**Background**

Glasshouse growers of table-top strawberries can't find enough pickers. They need a battery-powered, two-arm strawberry harvesting robot that drives along the paths, cuts ripe fruit by the stalk and lays it in punnets.

**Goals**

- Pick on both sides of the path. Across our customers' houses, fruit hangs 1,150 to 1,750 mm above the floor and up to 650 mm from the path's middle.
- Handle berries 25 to 40 mm long and up to 0.1 kg without gripping the flesh. Leave about 15 mm of stalk, and drop no berry more than 20 mm into an empty punnet.
- Pick and lay down one berry per arm every 10 s.
- Carry at least two 400 g punnets (142 x 114 mm over the rim, 64 mm high), changed by hand without tools.
- Drive at 0.5 m/s, and turn round on a concrete headland 1.7 m wide.
- Work 14 hours on a charge, at an average draw of 350 W.

**Constraints**

- Paths are 1,050 mm wide. Heating pipes lie along the middle, up to 450 mm wide overall and 150 mm high.
- Travelling height is at most 1,600 mm, and mass at most 360 kg.
- The growers' chargers fix the battery system at 51.2 V nominal.
- The air is humid, and irrigation water drips on the machine.
- People work in the same paths. Provide an emergency stop at each end. Crushing gaps follow ISO 13854 or are otherwise protected.
- The low surfaces at the sides must bear 400 N from gear or a leaning fitter.
- We plan 75 robots a year, at a build cost below €30,000 each.

---

**Room between the pipes and the crop**

The path settles the cross-section. The pipes take the middle 450 mm and the crop starts 525 mm from the centre, so everything that touches the ground stands in a strip 300 mm wide on each side. I set the legs' inner faces 524 mm apart. Each leg is a flat case with 57 mm of room inside. The tyre stands outside it and ends 447 mm from the centre, and the pods above are 914 mm wide.

Steered wheels would need room to swing in that strip, and four more actuators. I choose skid steering and pay for it in torque. At 323 kg, a tyre friction of 0.7, a 600 mm wheelbase and a 796 mm track, turning on the spot takes 0.7 x 323 x 9.81 x 0.3 = 665 N m. That is 836 N a side, or 159 N m at a 190 mm tyre radius.

A motor at each wheel would do it, but the cost aim speaks against four motors and four drivers. One 750 W gearmotor a side drives both wheels by chain: 2.4 N m x 45 x 2 x 0.85 = 184 N m, rated at 180. At 3,000 rpm and 90:1 overall the wheels turn at 200 deg/s, which is 0.66 m/s.

The same turn pushes each tyre sideways with about 554 N. With the wheel's 792 N, 31.5 mm outside the outer bearing, that bends the 25 mm stub axle by 130 N m, or 85 MPa. I make it of 42CrMo4. Two aluminium posts in each leg carry the side force up to the deck. At their tapped holes 372 mm up, each sees 554 x 0.372 = 206 N m, and the wheel's weight, 103 mm outside the post, can add 82 N m. Together that is about 48 MPa.

The middle above the pipes stays free for the arms and the fruit, so the batteries go to the sides. Four 12.8 V, 105 Ah lithium iron phosphate modules in series give 51.2 V and 5.4 kWh, one in each corner of the pods.

**Reaching 600 mm of crop height**

An arm with level joint axes would have to hold itself up. By my estimate of the masses, a stretched arm weighs on its shoulder with 14 N m all day. With upright shoulder, elbow and swivel axes the lift alone carries the weight, and the motors of those three axes only accelerate. The links are 250 and 300 mm, with 220 mm from the wrist to the tip: 770 mm from the centre line.

The lift has 500 mm of stroke. A 600 mm lift in a fixed body looks simpler. But at the bottom of the stroke the inner link already passes 16 mm over the safety edge on the lid, so the lid and the punnets would have to sit about 100 mm lower for good. I let the whole housing rise and sink by 210 mm instead, with columns, electronics and punnets on board. For a high crop the punnets then stand 200 mm higher than in the fixed body, which saves 0.4 s on each trip down.

The housing moves seldom, so 10 mm/s is enough. Two Tr16 x 4 screws, one at each end and tied by a toothed belt, keep it level on four 20 mm rods. Housing and arms weigh about 120 kg by estimate, or 1,180 N, against 2,400 N rated. A brake holds the drive against shaking down.

The lift works at every berry. A 4 mm screw at 3,000 rpm would spend 5 s of the ten going down and up; a 16 x 10 ball screw takes 2 s. Carriage and arm are about 11 kg by estimate, 108 N against the drive's rated 300 N. The driver limits the push on an obstacle to 140 N.

**Joints and links**

The shoulder gives 0.48 N m x 10 x 3 x 0.85 = 12 N m, and a crossed roller bearing takes the arm's tipping moment. For an estimated 0.6 kg m² at full stretch, that reaches 180 deg/s in 0.16 s. The elbow gives 0.32 x 10 x 2 x 0.85 = 5.4 N m against about 0.15 kg m², and turns on two double-row bearings. The swivel's 2 N m turns only the yoke, the head and the berry. Tilt has 1.5 N m: the berry takes 0.1 x 9.81 x 0.22 = 0.22 N m, and a 0.5 kg head would add 0.49 N m even with its centre 100 mm out.

The outer link is cranked upward. A straight one would hang the head 125 mm lower, with its underside at 1,077 mm at the bottom of the lift, while the lid's safety edge stands at 1,080 mm.

The inner link is milled from 6061, since its bearing seats and belt room must line up. The outer link is a welded box of 1.9 mm 5052 sheet. Dowel holes are reamed through it and its foot together, so those two stay a pair.

**Cutting and holding with one pull**

Separate actuators for cutting and gripping would make the head heavier. Two cutting jaws lie above two gripping jaws on one 3 mm pivot, and one pin in slanted slots works all four. An 8 mm stroke turns each jaw 19 degrees and opens about 12 mm at the tip. At 60 N on the rod, the mean force at mid-blade is 60 x 8 / (2 x 0.332 x 12.5) = 58 N if only the cutters resist. The grippers carry EPDM pads that each stand 0.3 mm past the middle, so they hold a thin stalk and still give way while the blades finish. The jaws are 420 stainless, laser-cut, hardened and ground.

**Making 75 a year**

The cost aim rules out moulds and castings: even the arm covers number only 150 a year. The body is laser-cut 5052 sheet screwed to sawn and drilled 6061 bars, which need jigs but no large welding fixture. The leg plates are steel, with welded rims that close the chain cases. Shoulder covers and hoods are filament-printed in ASA; the wrist housing, yoke and head shell are PA12 powder prints. Steel dowels carry the drives' torque into the nylon yoke, so the screws clamp on metal. The columns are a 6063 extrusion whose four screw ports run the full length and are simply tapped at the ends. Motors, bearings, screws, chains, cameras and controllers are bought.

**Cables, assembly and service**

Loose loops feed the moving housing. Each arm's cables run through a cable chain, then the hollow shoulder and elbow, to a slip ring over the swivel.

The two legs are built first and joined by cross members. The housing, complete with its columns, is lowered in from above. End panels, corners, batteries, decks and wheels follow, then each arm from the inner link outward. Chains are tightened from outside the leg. A hatch in the housing's closed side opens on the lift servos. The tool comes out as a cartridge, held by one set screw and the actuator's thread.

**Check against the brief**

The guards for screws and tyres, the belly's safety edge and the safety scanners asked for below aren't in the model yet. It can't be released without them.

- Fruit height: met. The level tip covers 1,144 to 1,854 mm.
- Reach: met, 770 mm on both sides.
- Berry of 0.1 kg: met by the tilt drive's torque. Clean cutting, holding by the stalk and the 15 mm of stalk left are to be tested on the crop.
- Drop: met. At the height of the lower rails' grooves, the tip would come to 57 mm above the punnet's floor. A 25 mm berry on 15 mm of stalk, nearly 4 mm of it in the jaws, would then fall 21 mm if the jaws hold it at their tip, and about 28 mm from the middle of the pads. So the grooves of the taller rails, which hold the punnets being filled, lie 15 mm higher. The tip comes to 42 mm above the floor, and even the 25 mm berry falls only 13 mm. A 40 mm berry would be pressed on the floor, so for long ones the lift stops up to 9 mm higher. The inner link clears the rims by 34 mm, so heaped fruit has to be tried. A third groove would bring a rim within 5 mm of the link, so there is none.
- 10 s a berry: to be tested. Two full lift strokes, two 120 degree swings and two jaw strokes add up to about 3.9 s before acceleration and vision.
- Punnets: met, with four holders that slide out by hand. Nothing changes a full punnet automatically, so someone must attend often.
- Speed: met, 0.66 m/s.
- Headland: met. The body sweeps a 1,485 mm circle, with 159 of 180 N m used; a grippier floor eats into the peak torque.
- 14 hours: met with new batteries at the brief's draw, 5,376 Wh / 350 W = 15.4 h. That leaves 9% for ageing, after which the shift gets shorter. Whether the growers accept that or need larger modules is still to be asked. The 350 W draw is to be tested.
- Path: met, 920 mm over the screw heads.
- Pipes: met. The tunnel is over 510 mm wide between screw heads, and the lowered belly clears 243 mm.
- Travelling height: met, 1,448 mm. Mass: met, 323 kg. Voltage: met, 51.2 V.
- 400 N: met. At the edge of a side bay's floor it gives about 62 MPa beside the cable glands, if the load spreads at 45 degrees, against 5052-H32's yield of 193 MPa.
- Moisture: missed at the lifts' ball screws, and otherwise to be tested. Seals cover the lift's motor and thrust bearing, but the ball screw is bare and can catch a trailing runner, and drips can enter the housing through the lid's windows. A bare screw can catch hair or a sleeve too, so both need guards over their full length. The room has to be worked out: in the lid's windows, under the nut, which sinks to 27 mm above the thrust bearing's seal, and beside the inner link, which at full swing passes 21 mm from the screw's axis.
- Emergency stops: met, one on each deck.
- Crushing gaps: met under the rails that hold the punnets, which have no safety edge. With 250 mm of housing travel they would sink to 86 mm above the decks and 89 mm above the top edges of the legs' inner plates, less than the 100 mm that a hand needs. The housing stops sinking 40 mm sooner: that leaves 126 mm, enough for an arm too, and the level tip still comes down to 1,144 mm. Two gaps are missed. The belly sinks to 93 mm above the pipes, too little for a hand, and needs a safety edge. The tyres turn 17 mm under the pods' floors, where a finger needs 25 mm, and need guards. The rest is to be tested. The lid's windows leave 30 mm round the moving parts. The inner link comes within 36 mm of the lid, too little for a hand, so there I rely on the safety edges and the 140 N limit. Over the rims of the raised punnets it comes within 34 mm, enough for a finger but not for a hand, and there only the 140 N limit protects. It has to be proved as a safety function, impact included, or the rims need safety edges too.
- People in the path: missed. There is no bumper either. Safety scanners at two opposite corners must stop wheels and arms before they reach anyone, also beside the machine, where a turn on the spot swings the corners out by 285 mm. Their place and their field among leaves have to be tested, and they add cost.
- €30,000: not costed. The parts list has to be priced before release, with scanners, guards and the belly's safety edge. Two wheel motors, sheet and bar construction and printed covers serve it.

design.py (build123d, millimetres) builds the pieces and their assembly, and ends with product, the parts list, where each made piece names the folder of its shop programs. Its other words: bodies: what moves as one, the first standing still; joins: how the copies of a body hold; joints: a tree, each at 0 in the pose drawn; stops: copies that meet at the end of a range; loops: pins that close a linkage; couples: gears, screws, belts and cables; rolls: how it runs on the floor; cables: drawn only; order: each copy with the way it comes from, and how far; show: about six seconds of the product at work; along: threaded on before the wire is fixed; carries: the load of its use; yearly: how many are made in a year; spec: the ratings, loads, sizes and flows of such a product; drives: what moves each axis; tools: tool points with their payload; tolerances: datums, sizes and fits that matter, by piece. Part 1 of 6:

FILE: design.py
"""Two-arm strawberry harvester: a skid-steered carrier, a housing that rides up and down in it, and two picking arms.

Each piece is drawn about the origin of its unit: chassis, axle, column, link or head.
"""
import math
from collections import defaultdict
from contextlib import contextmanager
from typing import NamedTuple

from build123d import *


X, Y, Z = Vector(1, 0, 0), Vector(0, 1, 0), Vector(0, 0, 1)
BOTH = (-1, 1)


class Screws(NamedTuple):
    """A pattern of like screws: where the heads bear, the way they face, and the thickness that they clamp."""
    size: str
    out: Vector
    grip: float
    points: list
    nut: str = ""

    @property
    def d(self):
        return float(self.size.split()[1].lstrip("M").split("x")[0])

    @property
    def length(self):
        return float(self.size.split("x")[1])

    def sunk(self, depth):
        return [Vector(p) - self.out * depth for p in self.points]

    def mirrored(self, sx, sy):
        flip = lambda v: Vector(sx * v.X, sy * v.Y, v.Z)
        return self._replace(out=flip(self.out), points=[flip(Vector(p)) for p in self.points])

    def at_ends(self):
        return [self, self.mirrored(1, -1)]

    def at_sides(self):
        return [self, self.mirrored(-1, 1)]


class PodUnit(NamedTuple):
    """A sealed box behind a corner plate, with a row of sockets along its top. Back, front and row are distances from the plate."""
    width: float
    back: float
    front: float
    row: float
    pitch: float
    plugs: list

    def socket_x(self, k):
        return (k - (len(self.plugs) - 1) / 2) * self.pitch


def polar(r, angle):
    return r * math.cos(math.radians(angle)), r * math.sin(math.radians(angle))


def bolt_circle(d, count, z, start=45, centre=(0, 0)):
    return [(centre[0] + x, centre[1] + y, z) for x, y in (polar(d / 2, start + 360 * k / count) for k in range(count))]


# ---------------------------------------------------------------- stock and standards
T1, T2, T3, T5, T6, T10, T13 = 1.21, 1.9, 3.04, 4.76, 6.35, 9.53, 12.7
BAR = 19.05
BEND_R = {T1: 1.5, T2: 2, T3: 4, T5: 6}
PITCH = {3: 0.5, 4: 0.7, 5: 0.8, 6: 1, 8: 1.25, 10: 1.5}
CLEARANCE = {2.2: 2.7, 2.9: 3.2, 3: 3.4, 4: 4.5, 5: 5.5, 6: 6.6, 8: 9, 10: 11}
CLINCH = {3: (4.2, 6.3, 1.5), 5: (6.4, 8.7, 2), 8: (10.5, 12.7, 5.5)}  # hole, across, high
CLINCH_HOLE, INSERT_LENGTH, SUNK_HEAD = CLINCH[5][0], {3: 4, 4: 6}, 2.24  # an ISO 10642 head, in diameters
BEARINGS = {"6205": (25, 52, 15), "6201": (12, 32, 10), "3201": (12, 32, 15.9), "6800": (10, 19, 5), "3905": (25, 42, 13), "688": (8, 16, 5)}
DOUBLE_ROW, SEALED = {"3201": 19, "3905": 30}, {"6800": 2.7}  # grams a ring
HUB_KEY, BIG_KEY, SMALL_KEY = (8, 7, 40, 4), (8, 7, 32, 4), (4, 4, 14, 2.5)  # DIN 6885: width, height, length, depth in the shaft
BELT_PITCH, BELT_W, BELT_T, PULLEY_W = 5, 15, 2.2, 17  # HTD 5M
LEAD_IN, SLIP, TIGHT = 0.5, 0.06, 0.02
SEAM, TAKE_UP = 0.5, 1  # gap beside a cut edge; travel each way that tightens a belt
GROMMET_HOLE, LONG_THREAD = 34, 15

# ---------------------------------------------------------------- chassis (front right corner; the others mirror it)
WIDTH, HEIGHT = 914, 1448
HALF_W, HALF_L, DECK, TUNNEL, BAY = WIDTH / 2, 585, 690, 262, 325
TOP, WALL, BACK, SIDE = DECK - T3, TUNNEL + T5, T5 - HALF_L, HALF_W - T3
UNDER, CHIN, CHIN_X = 397, 250, 345
FLOOR = UNDER + T5
POST_FOOT = FLOOR + BAR
CASE_W = 57.15
LEG_IN = WALL + CASE_W
LEG_OUT = LEG_IN + T6
POST_IN, POST_MID, POST_OUT = WALL + BAR / 2, LEG_IN - BAR / 2, SIDE - BAR / 2
END_Y, BAY_Y = BACK + BAR / 2, -BAY - T3 - BAR / 2
POSTS = [(POST_OUT, END_Y), (POST_OUT, BAY_Y), (POST_MID, BAY_Y), (POST_IN, BAY_Y)]
POST_END_Z, POST_SIDE_Z = (436, 656), (460, 632)
LEG_POST_FOOT, LEG_POST_Z, LEG_POST_WAY = 258, (272, 322, 372, 470, 570), 40
PULL_AT, PULL = (-385, 475), (26, 64)
BLOCK_W, DECK_STRIP = 50.8, 93
EDGE_ANGLE = math.degrees(math.atan2(UNDER - CHIN, HALF_W - CHIN_X))
EDGE_MID, EDGE_PITCH, EDGE_LENGTH = (377, 328), 68, 152
LAMP_X, LAMP_Z, LAMP_PITCH, LAMP_BAR, LAMP_BOARD, LENS_DEPTH = 342, 611, 27, (58, 18), (82, 120), 7
BUTTONS, SOCKET, PANEL_THREAD, PANEL_PITCH = [(327, 494), (353, 494)], (332, 455), 12, 1
UNIT_AT, UNIT_HOLES = (339, 480), (66, 100)
UNIT_X, UNIT_H, SOCKET_L, PLUG_GAP, PLUGS = 360, 112, 8, 1, {"Signal": (12, 16, 46), "Power": (20, 25, 55)}  # a plug's thread, diameter and length
CONTROL_BOX, DRIVER_BOX = PodUnit(120, 23, 45, 34, 25, ["Signal"] * 5), PodUnit(146, 0, 40, 26, 31, ["Signal", "Power"] * 2 + ["Signal"])
PLUG_FOOT = UNIT_AT[1] + UNIT_H / 2 + PLUG_GAP
PANEL_FOOT, CROSS_Z, CROSS_W, DECK_BAR_W = 530, 542, 76.2, 44.45
GRAB_D, GRAB_HALF, GRAB_Z = 12.7, 261, 560
CAMERA_Z, CAMERA, CAMERA_BACK, HAT_Z, HAT_X = 620, (90, 25, 25), BACK + 22, (573, 652), (46, 78)
CAMERA_VENT_Z, CAMERA_VENT = 590, (80, 8)
STOP_AT, STOP_HOLE = (33, -519), 22.3  # IEC 60947-5-1 panel hole
PENDANT_AT, GLAND_AT, KNOB_AT = (-354, -530), (-410, -440), (335, -562)
BEAM_WAY, BAY_WAY = (-538, 610), (WALL + CASE_W / 2, 646)  # cable ways
MOTOR_WAY_X, MOTOR_GLANDS = 348, {"Large": (-14, 20, 11), "Small": (14, 12, 6)}  # y, thread, cable
BATTERY, BATTERY_AT, BATTERY_HOLES, POLE_Y, POLE_H = (150, 165, 225), (375, -445), (30, 55), 50, 22
GUIDE_X, GUIDE_Z = 193, 610
CLIP_X, CLIP_Y, CLIP_BORE, CLIP_D, CLIP_W = 320, (-62, 62, 220), 30, 37, 15
GUARD_X, GUARD_HALF, GUARD_Z = 332, 308, (622, BAY_WAY[1] + CLIP_D / 2, TOP - 1)
POWER_X, POWER_Y, POWER_TOP, POWER_FOOT = (272, 372), (-318, -78), 578, 4
POWER_GLANDS = [(BAY_WAY[0], -288 + 26 * k, POWER_TOP) for k in range(8)]
POWER_OUTLETS = [(x, POWER_Y[1], z) for z in (488, 464, 440) for x in (326, 302)]


def on_end(points):
    return Screws("ISO7380 M5x16", -Y, T5, [(x, -HALF_L, z) for x, z in points])


BLOCK_SCREWS = on_end([(x, z) for x in (POST_IN, 307) for z in (267, 323, 379)])
EDGE_SCREWS = on_end([(EDGE_MID[0] + u, EDGE_MID[1] + v) for u, v in (polar(k * EDGE_PITCH, EDGE_ANGLE) for k in (-1, 0, 1))])
FLOOR_BAR_SCREWS = on_end([(x, FLOOR + BAR / 2) for x in (288, 365, 442)])
INNER_POST_SCREWS = on_end([(POST_IN, z) for z in (511, 594, 677)])
OUTER_POST_SCREWS = on_end([(POST_OUT, z) for z in POST_END_Z])
UNIT_SCREWS = on_end([(UNIT_AT[0] + u * UNIT_HOLES[0] / 2, UNIT_AT[1] + v * UNIT_HOLES[1] / 2) for u in BOTH for v in BOTH])
CORNER_SCREWS = [BLOCK_SCREWS, FLOOR_BAR_SCREWS, INNER_POST_SCREWS, OUTER_POST_SCREWS, EDGE_SCREWS, UNIT_SCREWS]
PANEL_SCREWS = on_end([(82.5 * k, CROSS_Z) for k in range(-3, 4)])
GUIDE_FACE_SCREWS = on_end([(GUIDE_X, z) for z in (601, 624)])
HAT_SCREWS = Screws("ISO7380 M5x12", -Y, T5, [(s * 66, -HALF_L, z) for s in BOTH for z in (582, 643)], "CLINCH M5")
LAMP_SCREWS = Screws("ISO7380 M3x20", -Y, T5 + LENS_DEPTH + 1.6, [(LAMP_X + s * 35, -HALF_L, LAMP_Z + 2 * k * LAMP_PITCH) for s in BOTH for k in (-1, 0, 1)], "ISO10511 M3")
GRAB_SCREWS = Screws("ISO7380 M5x12", Y, T5, [(s * 235, BACK, GRAB_Z) for s in BOTH])
CAMERA_SCREWS = Screws("ISO7380 M3x6", Y, T3, [(s * 22.5, CAMERA_BACK + T3, CAMERA_Z) for s in BOTH])
POD_SIDE_SCREWS = Screws("ISO7380 M5x12", X, T3, [(HALF_W, y, z) for y in (END_Y, BAY_Y) for z in POST_SIDE_Z])
BAY_WALL_SCREWS = Screws("ISO7380 M5x12", Y, T3, [(POST_OUT, -BAY, z) for z in POST_END_Z] + [(x, -BAY, z) for x in (POST_IN, POST_MID) for z in (POST_END_Z[0], 600)])
WALL_POST_SCREWS = Screws("ISO7380 M5x16", -X, T5, [(TUNNEL, END_Y, z) for z in POST_SIDE_Z] + [(TUNNEL, END_Y, CROSS_Z + s * 20) for s in BOTH])
WALL_BLOCK_SCREWS = Screws("ISO7380 M5x16", -X, T5, [(TUNNEL, END_Y, z) for z in (295, 351)])
FLOOR_END_SCREWS = Screws("ISO7380 M5x16", -Z, T5, [(x, END_Y, UNDER) for x in (340, 390)])
DECK_POST_SCREWS = Screws("ISO7380 M5x12", Z, T3, [(x, y, DECK) for x, y in POSTS])
DECK_BAR_SCREWS = Screws("ISO7380 M5x12", Z, T3, [(x, BACK + BAR, DECK) for x in (65, 146, 240)])
GUIDE_TOP_SCREWS = Screws("ISO7380 M6x35", Z, T3 + BAR, [(GUIDE_X, BACK + BAR, DECK)])
GUIDE_FOOT_SCREWS = Screws("ISO7380 M6x35", -Z, BAR, [(GUIDE_X, y, CROSS_Z - BAR / 2) for y in (-555, -517)])
CROSS_SCREWS = Screws("ISO4762 M8x25", X, T5, [(WALL, y, CROSS_Z) for y in (-548, -517)])
DECK_END_SCREWS = Screws("ISO4762 M8x25", X, T5, [(WALL, -548, TOP - BAR / 2)])
BATTERY_SCREWS = Screws("ISO7380 M6x16", -Z, T5, [(u * BATTERY_HOLES[0], v * BATTERY_HOLES[1], -T5) for u in BOTH for v in BOTH])
POWER_BOX_SCREWS = Screws("ISO7380 M5x12", Z, POWER_FOOT, [(x, y, FLOOR + POWER_FOOT) for x, y in ((384, -305), (384, -185), (345, -66))], "CLINCH M5")
GUARD_SCREWS = Screws("ISO7380 M5x10", -X, T5, [(TUNNEL, y, TOP - 8) for y in (-280, 0, 280)], "CLINCH M5")
CLIP_SCREWS = Screws("ISO7380 M4x12", Z, T2 + 2, [(CLIP_X, y, GUARD_Z[1] + T2) for y in CLIP_Y], "ISO10511 M4")

# ---------------------------------------------------------------- legs and wheel drive (axle: z outward from the leg plate)
AXLE_Y, TYRE_R, TYRE_W, LUG_HEIGHT, LUGS, MOTOR_Z = 300, 190, 96, 13, 14, 277
LUG = [(-6, 172, TYRE_R, 0), (14, 171, TYRE_R - 0.5, 6), (31, 162, TYRE_R - 5, 11), (TYRE_W / 2 + 1, 146, TYRE_R - 15, 14)]  # across, root, top, turn
RIM_D, RIM_LIP_D, RIM_W, WHEEL_Z, WHEEL_PCD = 203.2, 218, 80, 68, 101.6  # 8 inch rim, 4 on 4 inch
LEG = [(-435, CHIN), (-368, 110), (-155, 110), (-95, 175)]  # knee, toe, heel and arch as y, z
TOE_ANGLE, TOE_LENGTH, TOE_DROP, LEG_FOOT = 36, 62, 8, 72
LEDGER_HALF, SPACERS = BAY, [(s * y, z) for s in BOTH for y, z in ((400, 280), (185, 138), (250, 318), (295, 295))]
OIL_SLOT_AT, OIL_SLOT, SIGHT_AT, SIGHT_HOLE, AXLE_HOLE = (48, 308), (54, 20), (-96, MOTOR_Z), 56, 36
CHAIN_HOLES = [(172, 262), (172, 221), (67, 252), (67, 230), (-55, 252)]  # small holes in the inner plate, beside the chains
SKIRT_X, SKIRT_FOOT, SKIRT_HALF, SKIRT_LIP = 430, 175, (77, 154), 26
CHAIN_PITCH, CHAIN_W, CHAIN_H, TOOTH_W, TOOTH_TIP, ROLLER_D, MOTOR_TEETH, WHEEL_TEETH = 12.7, 17, 11.8, 7.2, 3.5, 8.5, 15, 30  # ISO 08B
CHAIN_SPAN = math.hypot(AXLE_Y, MOTOR_Z - TYRE_R)
CHAIN_LINKS, IDLER_TEETH, IDLER_BORE, IDLER_W, STUD_BASE, STUD_NECK = 72, 16, 20, 14, 44, 28
CHAIN_IDLER, CHAIN_IDLER_SLOT = (150, 300), (248, 318)  # y and z on a new chain; the bolt's travel in z takes up two links
AXLE_D, HUB_SEAT, HUB_PLAY, COLLAR_D, SLEEVE_D = 25, 30, 0.03, 35, 31.75  # the hub slides on by hand: its keys drive it and the end bolt clamps it
SPROCKET_Z, AXLE_BEARING_Z, COLLAR_Z, HUB_Z = (-50, -19), (-12, 29), (44, 54), (54, 66, 98)
CHAIN_PLANES = (SPROCKET_Z[0] + TOOTH_W / 2, SPROCKET_Z[1] - TOOTH_W / 2)
STUD_Z = (CHAIN_PLANES[0] - IDLER_W / 2, CHAIN_PLANES[1] + IDLER_W / 2)
CARRIER_PILOT, CARRIER_FLANGE, CARRIER_BARREL, CARRIER_LAND, CARRIER_END, CARRIER_T = 62, 100, 66, 46, 52, 10
HUB_D, HUB_PILOT, WASHER_D, LOCK_WASHER = 125, 50, 36, 2
GEARMOTOR_D, GEARMOTOR_L, GEARMOTOR_PILOT = 140, 88, 70
AXLE_KEYS = ((SPROCKET_Z[0] + AXLE_BEARING_Z[0]) / 2 + 0.5, (HUB_Z[0] + HUB_Z[2]) / 2 - 0.5)
CASE_POINTS = SPACERS + [(y, UNDER - BAR / 2) for y in (-280, -110, 110, 280)]
CASE_IN_SCREWS = Screws("ISO7380 M6x16", -X, T5, [(TUNNEL, y, z) for y, z in CASE_POINTS])
CASE_OUT_SCREWS = Screws("ISO7380 M6x16", X, T6, [(LEG_OUT, y, z) for y, z in CASE_POINTS])
LEDGER_SCREWS = Screws("ISO7380 M5x16", Z, T5, [(290, s * y, FLOOR) for s in BOTH for y in (70, 190, 310)])
SKIRT_SCREWS = Screws("ISO7380 M5x12", Z, T5, [(SKIRT_X - 16, y, FLOOR) for y in range(-100, 101, 40)], "CLINCH M5")
CARRIER_SCREWS = Screws("ISO4762 M6x16", Z, CARRIER_T, bolt_circle(82, 6, CARRIER_T, 0))
GEARMOTOR_SCREWS = Screws("ISO7380 M8x20", -Z, T6, bolt_circle(115, 4, -T6))
WHEEL_BOLTS = Screws("ISO4017 M10x16", Z, 3, bolt_circle(WHEEL_PCD, 4, HUB_Z[1] + 3))
HUB_BOLT = Screws("ISO4017 M8x20", Z, LOCK_WASHER + T5 + 1, [(0, 0, HUB_Z[2] + T5 + LOCK_WASHER)])
SPROCKET_BOLT = Screws("ISO4017 M8x20", -Z, HUB_BOLT.grip, [(0, 0, SPROCKET_Z[0] - T5 - LOCK_WASHER)])
POST_IN_SCREWS = Screws("ISO7380 M8x20", -X, T5, [(TUNNEL, BAY_Y, z) for z in LEG_POST_Z])
POST_OUT_SCREWS = Screws("ISO7380 M8x20", X, T6, [(LEG_OUT, BAY_Y, z) for z in LEG_POST_Z if z < UNDER])
STUD_WASHER, SPROCKET_WASHER = (10.5, 30, 2.5), (8.4, 24, 2)  # ISO 7093
STUD_BOLT = Screws("ISO4017 M10x25", Z, STUD_WASHER[2] + T6, [(0, 0, STUD_WASHER[2])])
STUD_END_SCREW = Screws("ISO7380 M8x16", -Z, SPROCKET_WASHER[2] + SEAM, [(0, 0, STUD_Z[0] - SPROCKET_WASHER[2])])

# ---------------------------------------------------------------- housing (front end and right side)
BOX_X, BOX_Y, BOX_TOP, HEIGHT_RANGE = 255, 485, 1060, (-110, 100)  # the punnets' rails stay 126 over the decks (ISO 13854, for an arm)
IN_X, IN_Y, LID = BOX_X - T3, BOX_Y - T3, BOX_TOP - T3
LOW_Z, HIGH_Z, END_BAR_W, SILL_H = 407, 1013, 63.5, 57.15
SILL_X, SILL_HALF, SILL_TOP = IN_X - BAR / 2, IN_Y - END_BAR_W, LOW_Z + BAR / 2
BELLY, BASE, BASE_HALF, HIGH_UNDER, HIGH_TOP = SILL_TOP - SILL_H - T3, SILL_TOP + T6, 438, HIGH_Z - BAR / 2, HIGH_Z + BAR / 2
SLOT_Z, SLOT_W, WINDOW = (425, 992), 17, (305, 580, 916)
WINDOW_R, WINDOW_EDGE, EDGE_FLANGE = 8, (14, 14), (2, 12)  # the safety edge under the window's top
HATCH_HALF, HATCH_Z, HATCH_BAR, HATCH_SCREW_Y, HATCH_MARGIN = 410, (595, 905), 38.1, (-390, -130, 130, 390), 10  # clear of the pods at full height
JACK_Y, JACK_D, JACK_LEAD, JACK_FLANGE, JOURNAL_D, ROD_X, ROD_D = -450, 16, 4, 42, 12, 150, 20
YOKE, BUSH_D, BUSH_L = (430, 38.1, 76.2), 25, 20
YOKE_TOP, JACK_PULLEY_Z, JACK_BOX_Z = GUIDE_Z + YOKE[2] / 2, LOW_Z - BAR / 2, 942
ROD_SEAT, BUSH_FLANGE, COLLAR, DAMPER_T, OVERRUN = (ROD_D + TIGHT, 4), 2.5, (40, 15), 5, 2  # an end stop lies OVERRUN mm or degrees past the range
COLLAR_FACES = [GUIDE_Z + s * (YOKE[2] / 2 + BUSH_FLANGE + OVERRUN) - end for s, end in zip(BOTH, HEIGHT_RANGE[::-1])]
IDLER_D, IDLER_THROW, IDLER_AT, IDLER_HEX = 52, 8, (46.75, -395), (27, 6)  # on the back of the jacks' belt
JACK_BELT_Z = JACK_PULLEY_Z - PULLEY_W - 3
IDLER_FOOT = JACK_BELT_Z - IDLER_HEX[1]
DRAINS = [(u * 100, v * 60) for u in BOTH for v in BOTH]
COLUMN_Y, BRACE_Z, BRACE_H = (-170, 330), 1028, 38.1
COLUMN, COLUMN_TOP, PORT = 60, 1431, 22
BRACE_Y = [y + COLUMN + BAR / 2 for y in COLUMN_Y]
LID_WINDOW, SAFETY_EDGE = ((-124, 142), (-182, 68)), (20, 20)  # 30 clear of all that plunges through it (ISO 13854: 25 for a finger)
EDGE_LEADS = [(LID_WINDOW[0][1] + SAFETY_EDGE[0] / 2, y) for y in (-320, -220, 180, 290)]
LID_HOLE, LID_HOLES = 36, [(0, s * JACK_Y) for s in BOTH]  # for a key on the jacks' upper lock rings
AERIAL_AT, AERIAL_H = (-214, -470), 112
RAIL_FOOT, RAIL_TIER, RAIL_T, RAIL_L, RAIL_GAP, GROOVE = 926, 29, 16, 150, 116, (5, 4)
FILL_RISE, PUNNET_H = 15, 64  # the punnets being filled sit this much higher, to shorten the berries' fall
CATCH_PIN, CATCH_AT = 2.1, Vector(RAIL_L - 3.5, 0, 1.6 - GROOVE[0] / 2)  # one in each groove
TRAYS = [(-200, 4), (360, 3)]  # middle of each pair of rails, and its tiers
PLATE_X, PLATE_Y, PLATE_LIP = 150, (-300, 412), 30
PLATE_WAYS, FAN_AT, FAN, BOARD_AT, POWER_BOARD, STANDOFF = [(-177, 865), (238, 865)], (-255, 872), 80, (5, 640), (160, 100), 10
TERMINAL_X, TERMINAL_Z, BOARD_COVER, COVER_WALL, UNIT_EAR = 50, 6, (180, 120, 44), 2, (16, 3)
FUSE_LAMP = (24, 33)  # one for each outlet
INLET_X, INLET_Z, INLETS = 70, 10, {"GND": 19, "DRIVE": 0, "LOGIC": -19}  # M5 bolt terminals for ring lugs
LOOP_Y, LOOP_Z = [70 + 25 * k for k in range(6)], 970  # the glands that carry the loose cables stay 160 over the pod (ISO 13854, for an arm)


def on_box_end(z):
    return Screws("ISO7380 M5x12", -Y, T3, [(s * x, -BOX_Y, z + up) for s in BOTH for x, up in ((60, 0), (178, -5), (178, 5), (213, 0), (240, 0))])


def on_box_side(points):
    return Screws("ISO7380 M5x12", X, T3, [(BOX_X, y, z) for y, z in points])


LOW_SCREWS, HIGH_SCREWS = on_box_end(LOW_Z), on_box_end(HIGH_Z)
BAR_END_SCREWS = on_box_side([(s * 440, z) for s in BOTH for z in (LOW_Z, HIGH_Z)])
SILL_SCREWS = on_box_side([(y, SILL_TOP - SILL_H / 2) for y in (-300, 0, 300)])
TOP_RAIL_SCREWS = on_box_side([(y, BRACE_Z) for y in (-350, 0, 350)])
HATCH_SCREWS = on_box_side([(y, z - s * HATCH_MARGIN) for s, z in zip(BOTH, HATCH_Z) for y in HATCH_SCREW_Y])
HATCH_BAR_SCREWS = on_box_side([(y, z + s * HATCH_MARGIN) for s, z in zip(BOTH, HATCH_Z) for y in HATCH_SCREW_Y])
BRACE_SCREWS = Screws("ISO7380 M6x35", X, T3 + BAR, [(BOX_X, y, BRACE_Z) for y in BRACE_Y])
PAN_SCREWS = Screws("ISO7380 M5x12", -Z, T3, [(SILL_X, y, BELLY) for y in (-390, -130, 130, 390)])
BASE_SCREWS = Screws("ISO7380 M5x16", Z, T6, [(SILL_X, y, BASE) for y in (-350, -170, 170, 350)])
BASE_END_SCREWS = Screws("ISO7380 M6x16", Z, T6, [(s * 42, -428, BASE) for s in BOTH])
LID_SCREWS = Screws("ISO7380 M5x12", Z, T3, [(SILL_X, y, BOX_TOP) for y in (-380, -130, 130, 380)])
ROD_FOOT_SCREWS = Screws("ISO4762 M8x30", -Z, BAR - ROD_SEAT[1], [(s * ROD_X, JACK_Y, LOW_Z - BAR / 2) for s in BOTH])
ROD_TOP_SCREWS = Screws("ISO4762 M8x30", Z, BAR - ROD_SEAT[1], [(s * ROD_X, JACK_Y, HIGH_TOP) for s in BOTH])
YOKE_SCREWS = Screws("ISO4762 M6x50", Y, YOKE[1], [(GUIDE_X, JACK_Y + YOKE[1] / 2, GUIDE_Z + s * 24) for s in BOTH])
JACK_NUT_SCREWS = Screws("ISO4762 M5x20", Z, 10, [(s * 21, JACK_Y, YOKE_TOP + 10) for s in BOTH])
JACK_MOTOR_SCREWS = Screws("ISO7380 M6x16", -Z, 6, [(x, y, HIGH_UNDER - 6) for x, y, _ in BASE_END_SCREWS.points])
IDLER_BOLT = Screws("ISO4017 M8x60", -Z, BASE - IDLER_FOOT + LOCK_WASHER, [(IDLER_AT[0] - IDLER_THROW, IDLER_AT[1], IDLER_FOOT - LOCK_WASHER)])
WINDOW_EDGE_SCREWS = Screws("ISO7380 M4x12", X, T3 + EDGE_FLANGE[0], [(BOX_X, y, WINDOW[2] + EDGE_FLANGE[1] / 2) for y in (-250, 0, 250)], "ISO10511 M4")
RAIL_SCREWS = Screws("ISO7380 M5x16", -X, T3, [(-T3, 0, z) for z in (RAIL_TIER / 2, 67)])
PLATE_FOOT_SCREWS = Screws("ISO7380 M5x12", Z, T3, [(PLATE_X + 20, y, BASE + T3) for y in (-100, 130, 380)])
PLATE_TOP_SCREWS = Screws("ISO7380 M5x12", -Z, T3, [(PLATE_X + 20, y, BRACE_Z - BRACE_H / 2 - T3) for y in BRACE_Y])
FAN_SCREWS = Screws("ISO4762 M4x35", X, 25 + T3, [(PLATE_X + T3 + 25, FAN_AT[0] + u * 35.75, FAN_AT[1] + v * 35.75) for u in BOTH for v in BOTH], "ISO10511 M4")
BOARD_SCREWS = Screws("ISO7380 M3x8", X, 1.6, [(PLATE_X + STANDOFF + 1.6, BOARD_AT[0] + u * 74, BOARD_AT[1] + v * 44) for u in BOTH for v in BOTH])
BOARD_COVER_SCREWS = Screws("ISO7380 M5x10", Z, UNIT_EAR[1], [(s * (BOARD_COVER[0] + UNIT_EAR[0]) / 2, -s * 35, UNIT_EAR[1]) for s in BOTH], "CLINCH M5")
# Units on the electronics plate, all screwed on through the side window: width, height, depth; sockets along the lower and the upper edge; places
CABINET = {
    "Vision computer": ((200, 140, 65), (-75, -25, 25, 75), (-75, -25, 25, 75), [(2, 850)]),
    "Arm controller": ((150, 110, 55), (-50, -25, 0, 25, 50), (11, 36, 61), [(-205, 760), (210, 760)]),
    "Converter 24 V": ((140, 70, 40), (-40, 0, 40), (), [(-205, 625)]),
    "Converter 12 V": ((140, 70, 40), (-40, 40), (), [(215, 625)]),
}

# ---------------------------------------------------------------- column (x forward from its face, z from the floor)
LIFT_RANGE, SHOULDER_LIMIT, ELBOW_LIMIT, SWIVEL_LIMIT, TILT_RANGE = (-40, 460), 120, 140, 120, (-45, 75)
POSES = {"front": (-100, 120, 60), "rear": (100, -125, 70)}  # shoulder, elbow, swivel
SHOULDER_X, INNER_LINK, OUTER_LINK, TOOL_REACH = 100, 250, 300, 220
COLUMN_FACE, COLUMN_SIDE = 8, 5
GUIDE_RAIL, GUIDE_RAIL_Z, RUNNER, RUNNER_Z = (17.5, 20), (740, 1430), (30, 44, 77.5), (823, 901)  # size 20 profile rail; its blocks stop over 25 short of the cap (ISO 13854)
CARRIAGE_X, CARRIAGE_FOOT = RUNNER[0], RUNNER_Z[0] - 30
CARRIAGE_FACE = CARRIAGE_X + T10
SCREW_AT, SCREW_D, SCREW_LEAD, BALL_NUT_D, NUT_Z, NUT_HALF = (0, -62), 16, 10, 28, (820, 845), 26
SERVO, SERVO_PILOT, SERVO_FLANGE, SERVO_Z, THRUST_Z, COUPLING_Z, LOBE, EAR = 60, 50, 7, (655, 667), (713, 735), (672, 707), 32, 20
SERVO_SEAL, RETAINER_HOLE, V_RING = (14, 24, 7), 20, (24, 4.5)  # they keep drip out of the servo and the thrust bearing
CAP_T, CAP_LOBE, CAP_LIP, DRIP_CAP, END_FLOAT = 12, 17, 18, 4, 0.6
FLOATING_SEAT = BEARINGS["6800"][1] + TIGHT  # G7: the screw's top bearing slides as the column warms
SHOULDER_Z, SHOULDER_Y, SHOULDER_R, SHOULDER_WEB, COVER_FOOT = (1114, 1157), (-52, 112), 52, 10, 960
RING, RING_Z, CABLE_BORE = (35, 95, 15), 1155, 25  # RU66 crossed roller bearing
PINION_AT, PINION_PILOT, PINION_SHAFT, PINION_KEY_Z, PINION_HUB = (SHOULDER_X, 81), 32, 12, 21.5, 10
PINION_TEETH, SHOULDER_TEETH, ELBOW_TEETH, JACK_TEETH = 16, 48, 32, 24
SHOULDER_BELT_Z, SHOULDER_MOTOR, BELT_SIGHT = 1125, (52, 140), (SHOULDER_X + 26, 44)
SHOULDER_CODE, ELBOW_CODE, CODE_T, AIR_GAP, READ_HEAD, PEG_D, PEGS = (56, 80), (32, 54), 2, 0.4, (20, 8, 11), 2.5, [(-7, 0, 0), (7, 0, 0)]
BUFFER_D, BUFFER_H, SHOULDER_BUFFER_R, ELBOW_BUFFER_R, STOP_HEAD = 16, 15, 59, 37, 10
SHOULDER_STOP = SHOULDER_LIMIT + OVERRUN + 2 * math.degrees(math.asin((BUFFER_D + STOP_HEAD) / 4 / SHOULDER_BUFFER_R))
DRAG_X, DRAG_Y, DRAG_R, DRAG_H, DRAG_W, DRAG_PITCH = 21, 53, 38, 18, 26, 25
DRAG_BEND_Z, DRAG_RUN_Z, DRAG_ANCHOR_Z, TROUGH_Z = 515, (540, 1110), (760, 785), (440, 760)
DRAG_BACK = DRAG_X - 2 * DRAG_R
DRAG_WAY_Z, BUMPER_AT = 1070, (11, -16)
LIFT_BUFFER, LIFT_BUFFERS, BUFFER_LEDGE = (20, 15), [(35, SCREW_AT[1] + s * 19, THRUST_Z[1]) for s in BOTH], 46  # under the carriage's foot
LIFT_STOP = THRUST_Z[1] + LIFT_BUFFER[1] - CARRIAGE_FOOT
SHEAR_PIN, SHEAR_PINS = 5.1, [(EAR, s * 11, THRUST_Z[0] + 5) for s in BOTH]  # they take the screw's thrust into the column
PORTS = [(-COLUMN / 2 + u * PORT, v * PORT) for u in BOTH for v in BOTH]
COLUMN_FOOT_SCREWS = Screws("ISO4762 M8x25", -Z, T6, [(x, y, SILL_TOP) for x, y in PORTS])
CAP_SCREWS = Screws("ISO7380 M8x30", Z, CAP_T, [(x, y, COLUMN_TOP + CAP_T) for x, y in PORTS])
COLUMN_BRACE_SCREWS = Screws("ISO10642 M6x30", -X, BAR, [(-COLUMN - BAR, s * 10, BRACE_Z + 5) for s in BOTH])  # the rear pair goes in over the end bar
GUIDE_RAIL_SCREWS = Screws("ISO4762 M5x20", X, 9, [(9, 0, GUIDE_RAIL_Z[0] + 15 + 60 * k) for k in range(12)])
SERVO_PLATE_SCREWS = Screws("ISO4762 M6x30", X, EAR, [(EAR, s * 9, sum(SERVO_Z) / 2) for s in BOTH])
THRUST_PLATE_SCREWS = Screws("ISO4762 M6x30", X, EAR, [(EAR, s * 9, THRUST_Z[1] - 7) for s in BOTH])  # high on the ear, as the buffers tip the plate forward
SERVO_SCREWS = Screws("ISO4762 M4x16", -Z, SERVO_FLANGE, bolt_circle(70, 4, SERVO_Z[0] - SERVO_FLANGE, centre=SCREW_AT))
RETAINER_SCREWS = Screws("ISO7380 M4x12", Z, T3, bolt_circle(44, 3, THRUST_Z[1] + T3, 30, SCREW_AT))
BALL_NUT_SCREWS = Screws("ISO4762 M5x20", -Z, 10, bolt_circle(38, 4, NUT_Z[0] - 10, centre=SCREW_AT))
RUNNER_SCREWS = Screws("ISO4762 M5x14", X, T10, [(CARRIAGE_FACE, u * 16, z + v * 18) for z in RUNNER_Z for u in BOTH for v in BOTH])
NUT_BRACKET_SCREWS = Screws("ISO4762 M6x20", X, T10, [(CARRIAGE_FACE, SCREW_AT[1] + s * 20, sum(NUT_Z) / 2) for s in BOTH])
SHOULDER_SCREWS = Screws("ISO10642 M6x20", -X, T10, [(CARRIAGE_X, y, z) for y in (-35, 25, 85) for z in (1124, 1147)])  # flush, as they pass the column's cap
RING_SCREWS = Screws("ISO4762 M4x20", Z, 10.6, bolt_circle(83, 8, RING_Z + 10.6, 22.5, (SHOULDER_X, 0)))
SHOULDER_PLATE_SCREWS = Screws("ISO7380 M5x12", -Z, T5, [(x, y, SHOULDER_Z[0] - T5) for x, y in ((48, -26), (48, 100), (142, 62))])
SHOULDER_MOTOR_SCREWS = Screws("ISO7380 M4x12", Z, T5, bolt_circle(43, 4, SHOULDER_Z[0], centre=PINION_AT))
SHOULDER_COVER_SCREWS = Screws("ISO7380 M4x16", -X, T10, [(CARRIAGE_X, y, 1050) for y in (SHOULDER_Y[0] + 7, SHOULDER_Y[1] - 7)], "INSERT M4x6")
READ_HEAD_SCREW = Screws("ISO7380 M3x16", -Z, READ_HEAD[2], [(0, 0, -READ_HEAD[2])])
STOP_SCREWS = Screws("ISO4762 M6x12", Z, 0, [(SHOULDER_X + x, y, SHOULDER_Z[1]) for x, y in (polar(SHOULDER_BUFFER_R, s * SHOULDER_STOP) for s in BOTH)])
BUFFER_STUD = Screws("ROD M6x10", -Z, 0, [(0, 0, 0)])
COUPLER_AT, COUPLER = (CARRIAGE_FACE + 14, 8, 1090), (12, 30)  # joins the cameras' chain cable to their twisting lead
COUPLER_SCREWS = Screws("ISO7380 M3x10", X, 3, [(CARRIAGE_FACE + 3, COUPLER_AT[1], COUPLER_AT[2] + s * 11) for s in BOTH])
DRAG_TOP_SCREWS = Screws("ISO7380 M4x25", -X, DRAG_H, [(CARRIAGE_X - DRAG_H, DRAG_Y + s * 7, DRAG_RUN_Z[1] - 12) for s in BOTH])
DRAG_FOOT_SCREWS = Screws("ISO7380 M4x8", Y, 2, [(-COLUMN / 2, COLUMN / 2 + 2, z) for z in (540, 730)])

# ---------------------------------------------------------------- inner link (about the shoulder) and outer link (about the elbow)
BEAM_Z, BEAM_W, BEAM_ROOT, BEAM_WEB, SKIN = (1173, 1203), 70, 96, 6, 2.5
ELBOW_MOTOR_X, ELBOW_MOTOR, ELBOW_BELT_Z, BEAM_WAY_X = 141, (53, 52), 1175, 188
HOOD_TOP, HOOD_END, HOOD_NOSE, TRAY_FOOT, TRAY_START = 1259, 201, 20, 1136, 88
TRAY_STEP = [(TRAY_START, 1160), (150, 1160), (180, TRAY_FOOT)]
ELBOW_D, ELBOW_FLANGE, ELBOW_TOP, SHAFT_FOOT, SHAFT_BORE, SHAFT_NECK, SHAFT_FLANGE = 48, 65, 1246, 1164, 16, 28.5, (56, 1252, 1260)
ELBOW_KEY_Z, ELBOW_LOCK_Z, SHAFT_TOP = ELBOW_BELT_Z + 10, ELBOW_BELT_Z - 3, SHAFT_FLANGE[2] + 5
STOP_X, STOP_Z = (HOOD_END + 1, 217, 225), (1214, 1251)
STOP_HALF = round(polar(ELBOW_BUFFER_R, ELBOW_LIMIT + OVERRUN)[1] - BUFFER_D / 2, 1)
WEB_Z, FOOT_Z = BEAM_Z[1] - BEAM_WEB, (SHAFT_FLANGE[2], SHAFT_FLANGE[2] + 12)
LINK_W, LINK_END, TENON, TENON_TAB = 64, 262, 30, 7
LINK_BACK = [(-42, 1253), (-12, 1360), (150, 1436), (LINK_END, 1436)]
CREASE_RUN, CREASE_ANGLE = 40, 15  # each side is creased from the back's foot to this far past its knee
LINK_BELLY = [(48, 1253), (150, 1356), (205, 1378), (LINK_END, 1378)]
WRIST_D, WRIST_Z, WRIST_FLOOR, SWIVEL, SWIVEL_NOSE, SWIVEL_BORE = 72, (1366, LINK_BACK[-1][1]), 6, (52, 38), 32, 12
PULLEY_SINK = 7  # pulley and link share the holes of the bearing's inner ring, from below and from above
PULLEY_SCREWS = Screws("ISO4762 M4x30", -Z, RING_Z - SHOULDER_BELT_Z - PULLEY_SINK, bolt_circle(45, 4, SHOULDER_BELT_Z + PULLEY_SINK, 0))
BEAM_SCREWS = Screws("ISO4762 M4x40", Z, BEAM_Z[1] - RING_Z - RING[2], bolt_circle(45, 8, BEAM_Z[1]))
ELBOW_MOTOR_SCREWS = Screws("ISO7380 M4x12", -Z, BEAM_WEB, bolt_circle(45, 4, WEB_Z, 0, (ELBOW_MOTOR_X, 0)))
ELBOW_SCREWS = Screws("ISO7380 M4x12", Z, 6, bolt_circle(57, 4, BEAM_Z[1] + 6))
HOOD_SCREWS = Screws("ISO7380 M3x10", Z, 3, [(x, s * y, BEAM_Z[1] + 3) for s in BOTH for x, y in ((62, 28), (174, 28))])
LEAD_D, LEAD_CLIP_AT, LEAD_CLIP_W, LOOP_R = 3, (90, -18, BEAM_Z[1] + 3), 8, {"shoulder": 32, "elbow": 21}  # the cameras' twisting lead
LEAD_CLIP_SCREW = Screws("ISO7380 M3x8", Z, 2, [(LEAD_CLIP_AT[0], LEAD_CLIP_AT[1] + 7, BEAM_Z[1] + 2)])
STOP_BLOCK_SCREWS = Screws("ISO4762 M6x20", -Z, BEAM_WEB, [(sum(STOP_X[:2]) / 2, s * 9.5, WEB_Z) for s in BOTH])
TRAY_SCREWS = Screws("ISO7380 M3x10", -Z, 3, [(x, s * 28, BEAM_Z[0] - 3) for s in BOTH for x in (100, 200)])
FOOT_SCREWS = Screws("ISO4762 M4x20", Z, FOOT_Z[1] - FOOT_Z[0], bolt_circle(42, 4, FOOT_Z[1], 0))
LINK_FOOT_SCREWS = Screws("ISO7380 M4x10", -Y, T2, [(x, -LINK_W / 2, sum(FOOT_Z) / 2) for x in (-11, 27)])
ROOT_DOWEL, ROOT_DOWEL_X = (6, 16), (-23, 39)  # two a side carry the outer link's moment, in holes reamed through link and foot together
ROOT_DOWELS = {s: [Vector(x, s * LINK_W / 2, sum(FOOT_Z) / 2) for x in ROOT_DOWEL_X] for s in BOTH}
LINK_COVER, LINK_COVER_LAP, LINK_COVER_MARGIN = ((6, 76), (-29, 29)), 12, 6  # up the belly from its foot, and across it
LINK_COVER_SCREWS = Screws("ISO7380 M3x6", -Z, T1, [(x - u * LINK_COVER_MARGIN, y - v * LINK_COVER_MARGIN, -T1)
                                                   for u, x in zip(BOTH, LINK_COVER[0]) for v, y in zip(BOTH, LINK_COVER[1])], "CLINCH M3")
TENON_SCREWS = Screws("ISO7380 M4x8", -Y, T2, [(LINK_END - TENON / 2, -LINK_W / 2, z) for z in (1392, 1422)], "INSERT M4x6")
SWIVEL_SCREWS = Screws("ISO7380 M3x12", -Z, WRIST_FLOOR, bolt_circle(44, 4, WRIST_Z[0]))
WRIST_CAP_SCREWS = Screws("ISO7380 M3x8", Z, 4, bolt_circle(63, 2, WRIST_Z[1] + 4, 90), "INSERT M3x4")
SLIP_RING, SLIP_RING_Z, ROTOR = (22, 26), WRIST_Z[0] + WRIST_FLOOR + SWIVEL[1], (8, 9)
SLIP_RING_SCREWS = Screws("ISO7380 M3x8", Z, 2.5, bolt_circle(35, 2, SLIP_RING_Z + 2.5, 90))

# ---------------------------------------------------------------- head (about the tilt axis, x toward the tip)
NECK, BRIDGE, CHEEK, CHEEK_X, CHEEK_FOOT = 60, 8, (53, 61), (-22, 16), -34
TILT_Z, TILT_CASE_CIRCLE, YOKE_WAY = WRIST_Z[0] - 4 - BRIDGE - NECK, 27, 7
HEAD, HEAD_R, HEAD_WALL, HEAD_BOW = 100, 11, 3, 4
HEAD_BACK, HEAD_SEAM, FACE_IN, FACE, CONE = -26, -22, 22, 30, (34, 18, 50)
STEREO_Y, STEREO_BASE, PORT_Z, SMALL_PORTS, HEAD_LAMP_Y, HEAD_LAMP_D, VENT = -6, 44, 27, (27, 36), 30, 17, (3, 4.8, (17, 15, 11, 7))
FACE_SCREW_AT, BROW = (13, 41), (36, 16, 1.5)
LAMP_BACK, LAMP_LEAD_Z, HEAT_PLATE, HEAD_FAN, HEAD_FAN_AT = FACE_IN - 2, -8, (33, 38), (25, 6), (HEAD_SEAM + 5, -24, 30)
GASKET_T, HEAD_RIM, FILTER_T, FILTER_W, FILTER_TOP, COWL, COWL_WALL = 1.5, HEAD_SEAM + 1, 3, 22, -41, (8, 23, 22), 2
TILT_SERVO, TILT_NOSE, HEAD_BOARD, HEAD_BOARD_AT, HEAD_WAY, HEAD_WAY_D = (34, 32), 18, (50, 64), (-19, 17, -2), (-22, -30), 12.7
HEAD_PLUGS = {"arm": (-11.6, 27), "upper camera": (12.7, 27), "left lamp": (20, 0), "tilt": (-20, 12), "jaws": (-20, -10), "right lamp": (-9, -27), "lower camera": (8, -27),
              "video": (1.2, 27), "fan": (20, 18)}  # on the board
TUBE_D, TUBE_WALL, TUBE_X, FORK_GAP, FORK_DEPTH, TUBE_SLOT = 11.112, 1.4, (29, 204), 5.15, 26, (185, 18, 4)
TUBE_SEAT, TUBE_FLAT, TOOL_SOCKET = 11, (36, 8, 5), ((36, 27), (21, 42), (15, 53))  # the flat's x, length and height; diameters, and where each ends
TUBE_ROOT, TUBE_SEAM = (TUBE_SEAT - 0.03, TOOL_SOCKET[-1][1] + 1), (10.7, 167, 168)  # the seam behind the fork: diameter, from, to
JAW_L, JAW_OPEN, JAW_T, JAW_LAYER, PIVOT_D, PIVOT_BORE, BEVEL = 20, 19, 1.25, 1.28, 3, 3.03, 40
PIVOT_X, PIVOT_L, PIVOT_SEAT, GRIP_START = TOOL_REACH - JAW_L, 12, 2.97, 5.5
LINK_PIN_L, LINK_SHUT, STROKE, CLEVIS_D, CLEVIS_X, CLEVIS_DEPTH = 7.5, 17, 8, 7.938, (158, 186), 15
CUTTER_SLOT, GRIPPER_SLOT, LINK_SHANK, LINK_HEAD, ROD_START, ACTUATOR_PILOT = 2.2, 2.4, 2, 2.5, 32, 8.1
PAD_X, PAD_Y, PAD_T, PAD_LIP = (6.5, 19), (-0.3, 2.3), 2, 1.3  # shut, each pad stands 0.3 past the middle, so both press on the thinnest stalk
JAW_TAIL = [(-8, 5.6), (-17.5, 2.8), (-20, 1), (-20, -1.5), (-17, -2.9), (-5, -2.4), (0, -3.6), (3, -2.5)]
CUTTING_EDGE, CUTTER_BACK = [(5, -0.3), (JAW_L, -0.3)], [(JAW_L, 1.8), (14, 3.4), (4, 4.2)]
GRIPPER_NOSE = [(5, PAD_LIP), (JAW_L, PAD_LIP), (JAW_L, 3.6), (14, 4.4), (4, 4.8)]
PULL_ROD = Screws("ROD M3x130", -X, CLEVIS_X[0] - ROD_START, [(ROD_START, 0, 0)])
DOWEL_SEAT, DOWEL_HOLE, DOWEL_BORE, DOWEL_L, DOWEL_FLANGE = 5, 5.3, 3.2, 10, (7.5, 1)  # hollow dowels, potted in the yoke while their seats in the drives line them up
YOKE_TOP_SCREWS = Screws("ISO7380 M3x16", -Z, DOWEL_L, bolt_circle(25, 4, NECK))
TILT_CASE_SCREWS = Screws("ISO7380 M3x8", -Y, HEAD_WALL, [(x, -HEAD / 2, z) for x, z, _ in bolt_circle(TILT_CASE_CIRCLE, 3, 0, 90)])
TILT_PEGS = [(x, HEAD_WALL - HEAD / 2, z) for x, z, _ in bolt_circle(TILT_CASE_CIRCLE, 3, 0, 30)]  # they pass the servo's torque to the shell
TILT_OUTPUT_SCREWS = Screws("ISO7380 M3x16", -Y, DOWEL_L, [(x, -CHEEK[1], z) for x, z, _ in bolt_circle(11, 3, 0, 90)])
TILT_PIN_SCREWS = Screws("TAPPING 2.9x9.5", Z, 3, bolt_circle(19, 2, CHEEK[1] + 3, 90))
FACE_SCREW = Screws("ISO7380 M3x10", X, FACE - BROW[2] - FACE_IN, [(FACE - BROW[2], *FACE_SCREW_AT)], "INSERT M3x4")
BACK_SCREWS = Screws("ISO7380 M3x8", -X, HEAD_SEAM - HEAD_BACK, [(HEAD_BACK, s * 42, -41) for s in BOTH], "INSERT M3x4")
STEREO_SCREWS = Screws("TAPPING 2.2x9.5", -X, 4, [(FACE_IN - 4, STEREO_Y + u * 8, v * PORT_Z) for u in BOTH for v in BOTH])
ACTUATOR_SCREWS = Screws("ISO7380 M3x8", -X, 3.5, [(FACE_IN - 3.5, 0, s * 14) for s in BOTH])
HEAT_PLATE_SCREWS = Screws("TAPPING 2.2x6.5", -X, T2, [(LAMP_BACK - T2, s * 9, s * 14) for s in BOTH])
HEAD_FAN_SCREWS = Screws("TAPPING 2.2x13", X, HEAD_FAN[1], [Vector(HEAD_FAN_AT) + Vector(HEAD_FAN[1], s * 10, s * 10) for s in BOTH])
HEAD_BOARD_SCREWS = Screws("TAPPING 2.2x6.5", X, 1.6, [(HEAD_BOARD_AT[0] + 1.6, HEAD_BOARD_AT[1] + u * 21, HEAD_BOARD_AT[2] + v * 28) for u in BOTH for v in BOTH])
TUBE_SCREW = Screws("ISO4026 M4x5", -Z, 0, [(TUBE_FLAT[0], 0, -TUBE_FLAT[2] - 5)])


# ================================================================ features (called inside a BuildPart)
ADD, CUT = Mode.ADD, Mode.SUBTRACT
ON_BASE = (Align.CENTER, Align.CENTER, Align.MIN)

def level(z):
    """Sketch plane with x, y at height z."""
    return Plane.XY.offset(z)


def side_plane(x):
    """Sketch plane with y, z at x; it extrudes toward +x."""
    return Plane.YZ.offset(x)


def end_plane(y):
    """Sketch plane with x, z at y; it extrudes toward -y."""
    return Plane.XZ.offset(-y)


def block(xs, ys, zs, mode=ADD):
    with Locations(tuple(sum(span) / 2 for span in (xs, ys, zs))):
        Box(*(abs(b - a) for a, b in (xs, ys, zs)), mode=mode)


def rod(d, starts, way, length, mode=ADD):
    with Locations(*(Plane(Vector(p), z_dir=way).location for p in starts)):
        Cylinder(d / 2, length, align=ON_BASE, mode=mode)


def disc(d, z0, z1, at=((0, 0),), mode=ADD):
    rod(d, [(p[0], p[1], min(z0, z1)) for p in at], Z, abs(z1 - z0), mode)


def pad(plane, sketch, depth, mode=ADD):
    extrude(plane * sketch, depth, dir=plane.z_dir, mode=mode)


def outline(points, radius=0):
    """A closed outline; a third number at a corner is that corner's own radius."""
    with BuildSketch() as s:
        Polygon(*(p[:2] for p in points), align=None)
        for p in points:
            if r := p[2] if len(p) > 2 else radius:
                fillet(s.vertices().sort_by_distance((p[0], p[1], 0))[0], r)
    return s.sketch


def panel(us, vs, radius=0):
    return outline([(us[0], vs[0]), (us[1], vs[0]), (us[1], vs[1]), (us[0], vs[1])], radius)


def about(middle, size):
    return middle - size / 2, middle + size / 2


def slots(centres, length, width, angle=0):
    with BuildSketch() as s:
        with Locations(*centres):
            SlotOverall(length, width, rotation=angle)
    return s.sketch


def hexagon(across_flats):
    with BuildSketch() as s:
        RegularPolygon(across_flats / 2, 6, major_radius=False)
    return s.sketch


def wrap(r0, r1, span):
    """The outline that a belt makes round two wheels, the second at x = span."""
    angle = math.degrees(math.acos((r0 - r1) / span))
    (x0, y0), (x1, y1) = polar(r0, angle), polar(r1, angle)
    with BuildSketch() as s:
        with BuildLine():
            ThreePointArc((x0, y0), (-r0, 0), (x0, -y0))
            Line((x0, -y0), (span + x1, -y1))
            ThreePointArc((span + x1, -y1), (span + r1, 0), (span + x1, y1))
            Line((span + x1, y1), (x0, y0))
        make_face()
    return s.sketch


def turned(points, mode=ADD):
    """Revolves a half section about Z: diameter, z and, if given, the corner's chamfer."""
    with BuildSketch() as s:
        Polygon(*((p[0] / 2, p[1]) for p in points), align=None)
        for d, z, size in (p for p in points if len(p) > 2):
            chamfer(s.vertices().sort_by_distance((d / 2, z, 0))[0], size)
    revolve(Plane.XZ * s.sketch, Axis.Z, mode=mode)


def left_of(a, b):
    way = (Vector(b) - Vector(a)).normalized()
    return Vector(-way.Y, way.X)


def mitre(corner, n0, by0, n1, by1):
    """Where two edges meet after each has moved along its normal."""
    det = n0.X * n1.Y - n0.Y * n1.X
    return corner[0] + (by0 * n1.Y - by1 * n0.Y) / det, corner[1] + (by1 * n0.X - by0 * n1.X) / det


def shifted(points, by):
    """An open line moved to its left."""
    normals = [left_of(a, b) for a, b in zip(points, points[1:])]
    first, last = Vector(points[0]) + normals[0] * by, Vector(points[-1]) + normals[-1] * by
    return [(first.X, first.Y), *(mitre(p, a, by, b, by) for p, a, b in zip(points[1:], normals, normals[1:])), (last.X, last.Y)]


def folded(points, t):
    """Section of a bent sheet: one face runs along the points, and the metal lies to their left."""
    near, far, r = list(points), shifted(points, t), BEND_R[t]
    for k in range(1, len(points) - 1):
        left_turn = left_of(points[k - 1], points[k]).dot(Vector(points[k + 1]) - Vector(points[k])) > 0
        near[k], far[k] = (*near[k], r + t * left_turn), (*far[k], r + t * (not left_turn))
    return outline(near + far[::-1])


def pan(plane, corners, heights, t, cut_back=(0.5,) * 4):
    """A sheet with a square flange of the given height on each edge (0 for none); corners run anticlockwise."""
    count, reach = len(corners), BEND_R[t] + t
    normals = [left_of(corners[k], corners[(k + 1) % count]) for k in range(count)]
    flat = [mitre(corners[k], normals[k - 1], reach * bool(heights[k - 1]), normals[k], reach * bool(heights[k])) for k in range(count)]
    pad(plane, outline(flat), t)
    for k in (k for k in range(count) if heights[k]):
        a, b = (plane.from_local_coords(flat[i % count]) for i in (k, k + 1))
        way, gaps = (b - a).normalized(), [cut_back[k] * bool(heights[i % count]) for i in (k - 1, k + 1)]
        across = Plane(a + way * gaps[0], x_dir=plane.z_dir.cross(way), z_dir=way)
        pad(across, folded([(-reach, heights[k]), (-reach, 0), (0.1, 0)], t), (b - a).length - sum(gaps))


def clear(*patterns):
    """Clearance holes through all that the screws clamp."""
    for s in patterns:
        rod(CLEARANCE[s.d], s.points, -s.out, s.grip, CUT)


def clear_slots(s, angle):
    """Slots in place of clearance holes, for upright screws."""
    low = min(s.sunk(depth)[0].Z for depth in (0, s.grip))
    pad(level(low), take_up_slots(s, angle), s.grip, CUT)


def take_up_slots(s, angle):
    return slots([at[:2] for at in s.points], CLEARANCE[s.d] + 2 * TAKE_UP, CLEARANCE[s.d], angle)


def tap(*patterns, through=0):
    """Tapped holes: through a wall of that thickness, or blind with the tap drill running on."""
    for s in patterns:
        pitch = PITCH[s.d]
        depth = through or math.ceil(s.length - s.grip + 1.5 * pitch)
        rod(s.d, s.sunk(s.grip), -s.out, depth, CUT)
        if not through:
            rod(round(s.d - pitch + 0.01, 1), s.sunk(s.grip), -s.out, depth + math.ceil(3 * pitch), CUT)


def pilots(*patterns):
    """Holes in a printed piece for heat-set inserts or thread-forming screws."""
    for s in patterns:
        d, depth = (s.d + 1, INSERT_LENGTH[s.d] + 2) if s.nut else (round(0.8 * s.d - 0.05, 1), s.length - s.grip + 1)
        rod(d, s.sunk(s.grip), -s.out, depth, CUT)


def dowelled_taps(s):
    """Tapped holes, each with a seat for a hollow dowel at its mouth."""
    rod(DOWEL_SEAT, s.points, -s.out, s.grip, CUT)
    tap(s)


def counterbore(s, d, depth):
    rod(d, s.points, s.out, depth, CUT)


def countersink(s):
    r = SUNK_HEAD * s.d / 2
    with Locations(*(Plane(Vector(p), z_dir=-s.out).location for p in s.points)):
        Cone(r, s.d / 2, r - s.d / 2, align=ON_BASE, mode=CUT)


def moved(s, place):
    """A pattern of screws carried to another origin."""
    return s._replace(out=along(place, s.out), points=[point(place, p) for p in s.points])


def point(place, p):
    return (place * Pos(Vector(p))).position


def along(place, way):
    return point(place, way) - place.position


def bearing_seat(size):
    """Bore (N7) and depth for a bearing's outer ring."""
    return BEARINGS[size][1] - TIGHT, BEARINGS[size][2]


def keyseat(key, shaft_d, z, sides=(1,)):
    for s in sides:
        pad(Plane((s * (shaft_d / 2 - key[3]), 0, z), x_dir=Z, z_dir=X * s), slots([(0, 0)], key[2], key[0]), key[1], CUT)


def keyway_top(key, shaft_d):
    return shaft_d / 2 - key[3] + key[1] + 0.3


def keyed_bore(key, shaft_d, z0, z1, sides=(1,)):
    disc(shaft_d, z0, z1, mode=CUT)
    for s in sides:
        block((0, s * keyway_top(key, shaft_d)), about(0, key[0]), (z0, z1), CUT)


def on_leg(y, z):
    """The origin of an axle or gearmotor on the right leg plate."""
    return Plane((LEG_OUT, y, z), x_dir=-Z, z_dir=X).location


EDGE_BAR_AT = Pos(EDGE_MID[0], END_Y, EDGE_MID[1]) * Rot(0, -EDGE_ANGLE, 0)
AXLES, MOTOR = [on_leg(s * AXLE_Y, TYRE_R) for s in BOTH], on_leg(0, MOTOR_Z)
IDLERS = [on_leg(s * CHAIN_IDLER[0], CHAIN_IDLER[1]) for s in BOTH]
RAILS = [(Pos(BOX_X, y + s * (RAIL_GAP + RAIL_T) / 2, RAIL_FOOT), tiers) for y, tiers in TRAYS for s in BOTH]
COLUMNS = [Pos(0, y, 0) * Rot(0, 0, -90) for y in COLUMN_Y]
AT_ELBOW, AT_WRIST, AT_TILT_PIN, ALONG_TOOL = Pos(INNER_LINK, 0, 0), Pos(OUTER_LINK, 0, 0), Rot(-90, 0, 0), Rot(0, 90, 0)
SHOULDER_READER = Pos(SHOULDER_X, SHOULDER_CODE[1] / 2 + AIR_GAP + READ_HEAD[0] / 2, SHOULDER_Z[1] - SHOULDER_WEB) * Rot(0, 0, 90)
ELBOW_READER = Pos(INNER_LINK - ELBOW_CODE[1] / 2 - AIR_GAP - READ_HEAD[0] / 2, 0, WEB_Z) * Rot(0, 0, 180)
BELLY_FOOT, BELLY_KNEE = (Vector(x, 0, z) for x, z in LINK_BELLY[:2])
ON_BELLY = Plane(BELLY_FOOT, x_dir=BELLY_KNEE - BELLY_FOOT, z_dir=(BELLY_KNEE - BELLY_FOOT).cross(Y))
SHOULDER_BUFFER, ELBOW_BUFFER = Pos(SHOULDER_BUFFER_R, 0, BEAM_Z[0]), Pos(ELBOW_BUFFER_R, 0, FOOT_Z[0])


def on_plate(y, z):
    return Plane((PLATE_X + T3, y, z), x_dir=Y, z_dir=X).location


def cabinet_screws(name):
    w, h, _ = CABINET[name][0]
    return BOARD_COVER_SCREWS._replace(points=[(u * (w + UNIT_EAR[0]) / 2, v * (h / 2 - 20), UNIT_EAR[1]) for u in BOTH for v in BOTH])


def plate_screws():
    return [moved(BOARD_COVER_SCREWS, on_plate(*BOARD_AT)), *(moved(cabinet_screws(name), on_plate(*at)) for name, unit in CABINET.items() for at in unit[3])]


def grooves(tiers):
    """Heights of a rail's two grooves; the upper one takes the holder."""
    return [k * RAIL_TIER + FILL_RISE * (tiers == TRAYS[0][1]) for k in (1, 2)]


def catches(tiers):
    return [CATCH_AT + Z * middle for middle in grooves(tiers)]


# ================================================================ the parts list
PIECES = {}
SHEET, BILLET, PROFILE, STEEL, STAINLESS = "aluminium 5052-H32", "aluminium 6061-T6", "aluminium 6063-T6", "mild steel S235", "stainless steel 304"
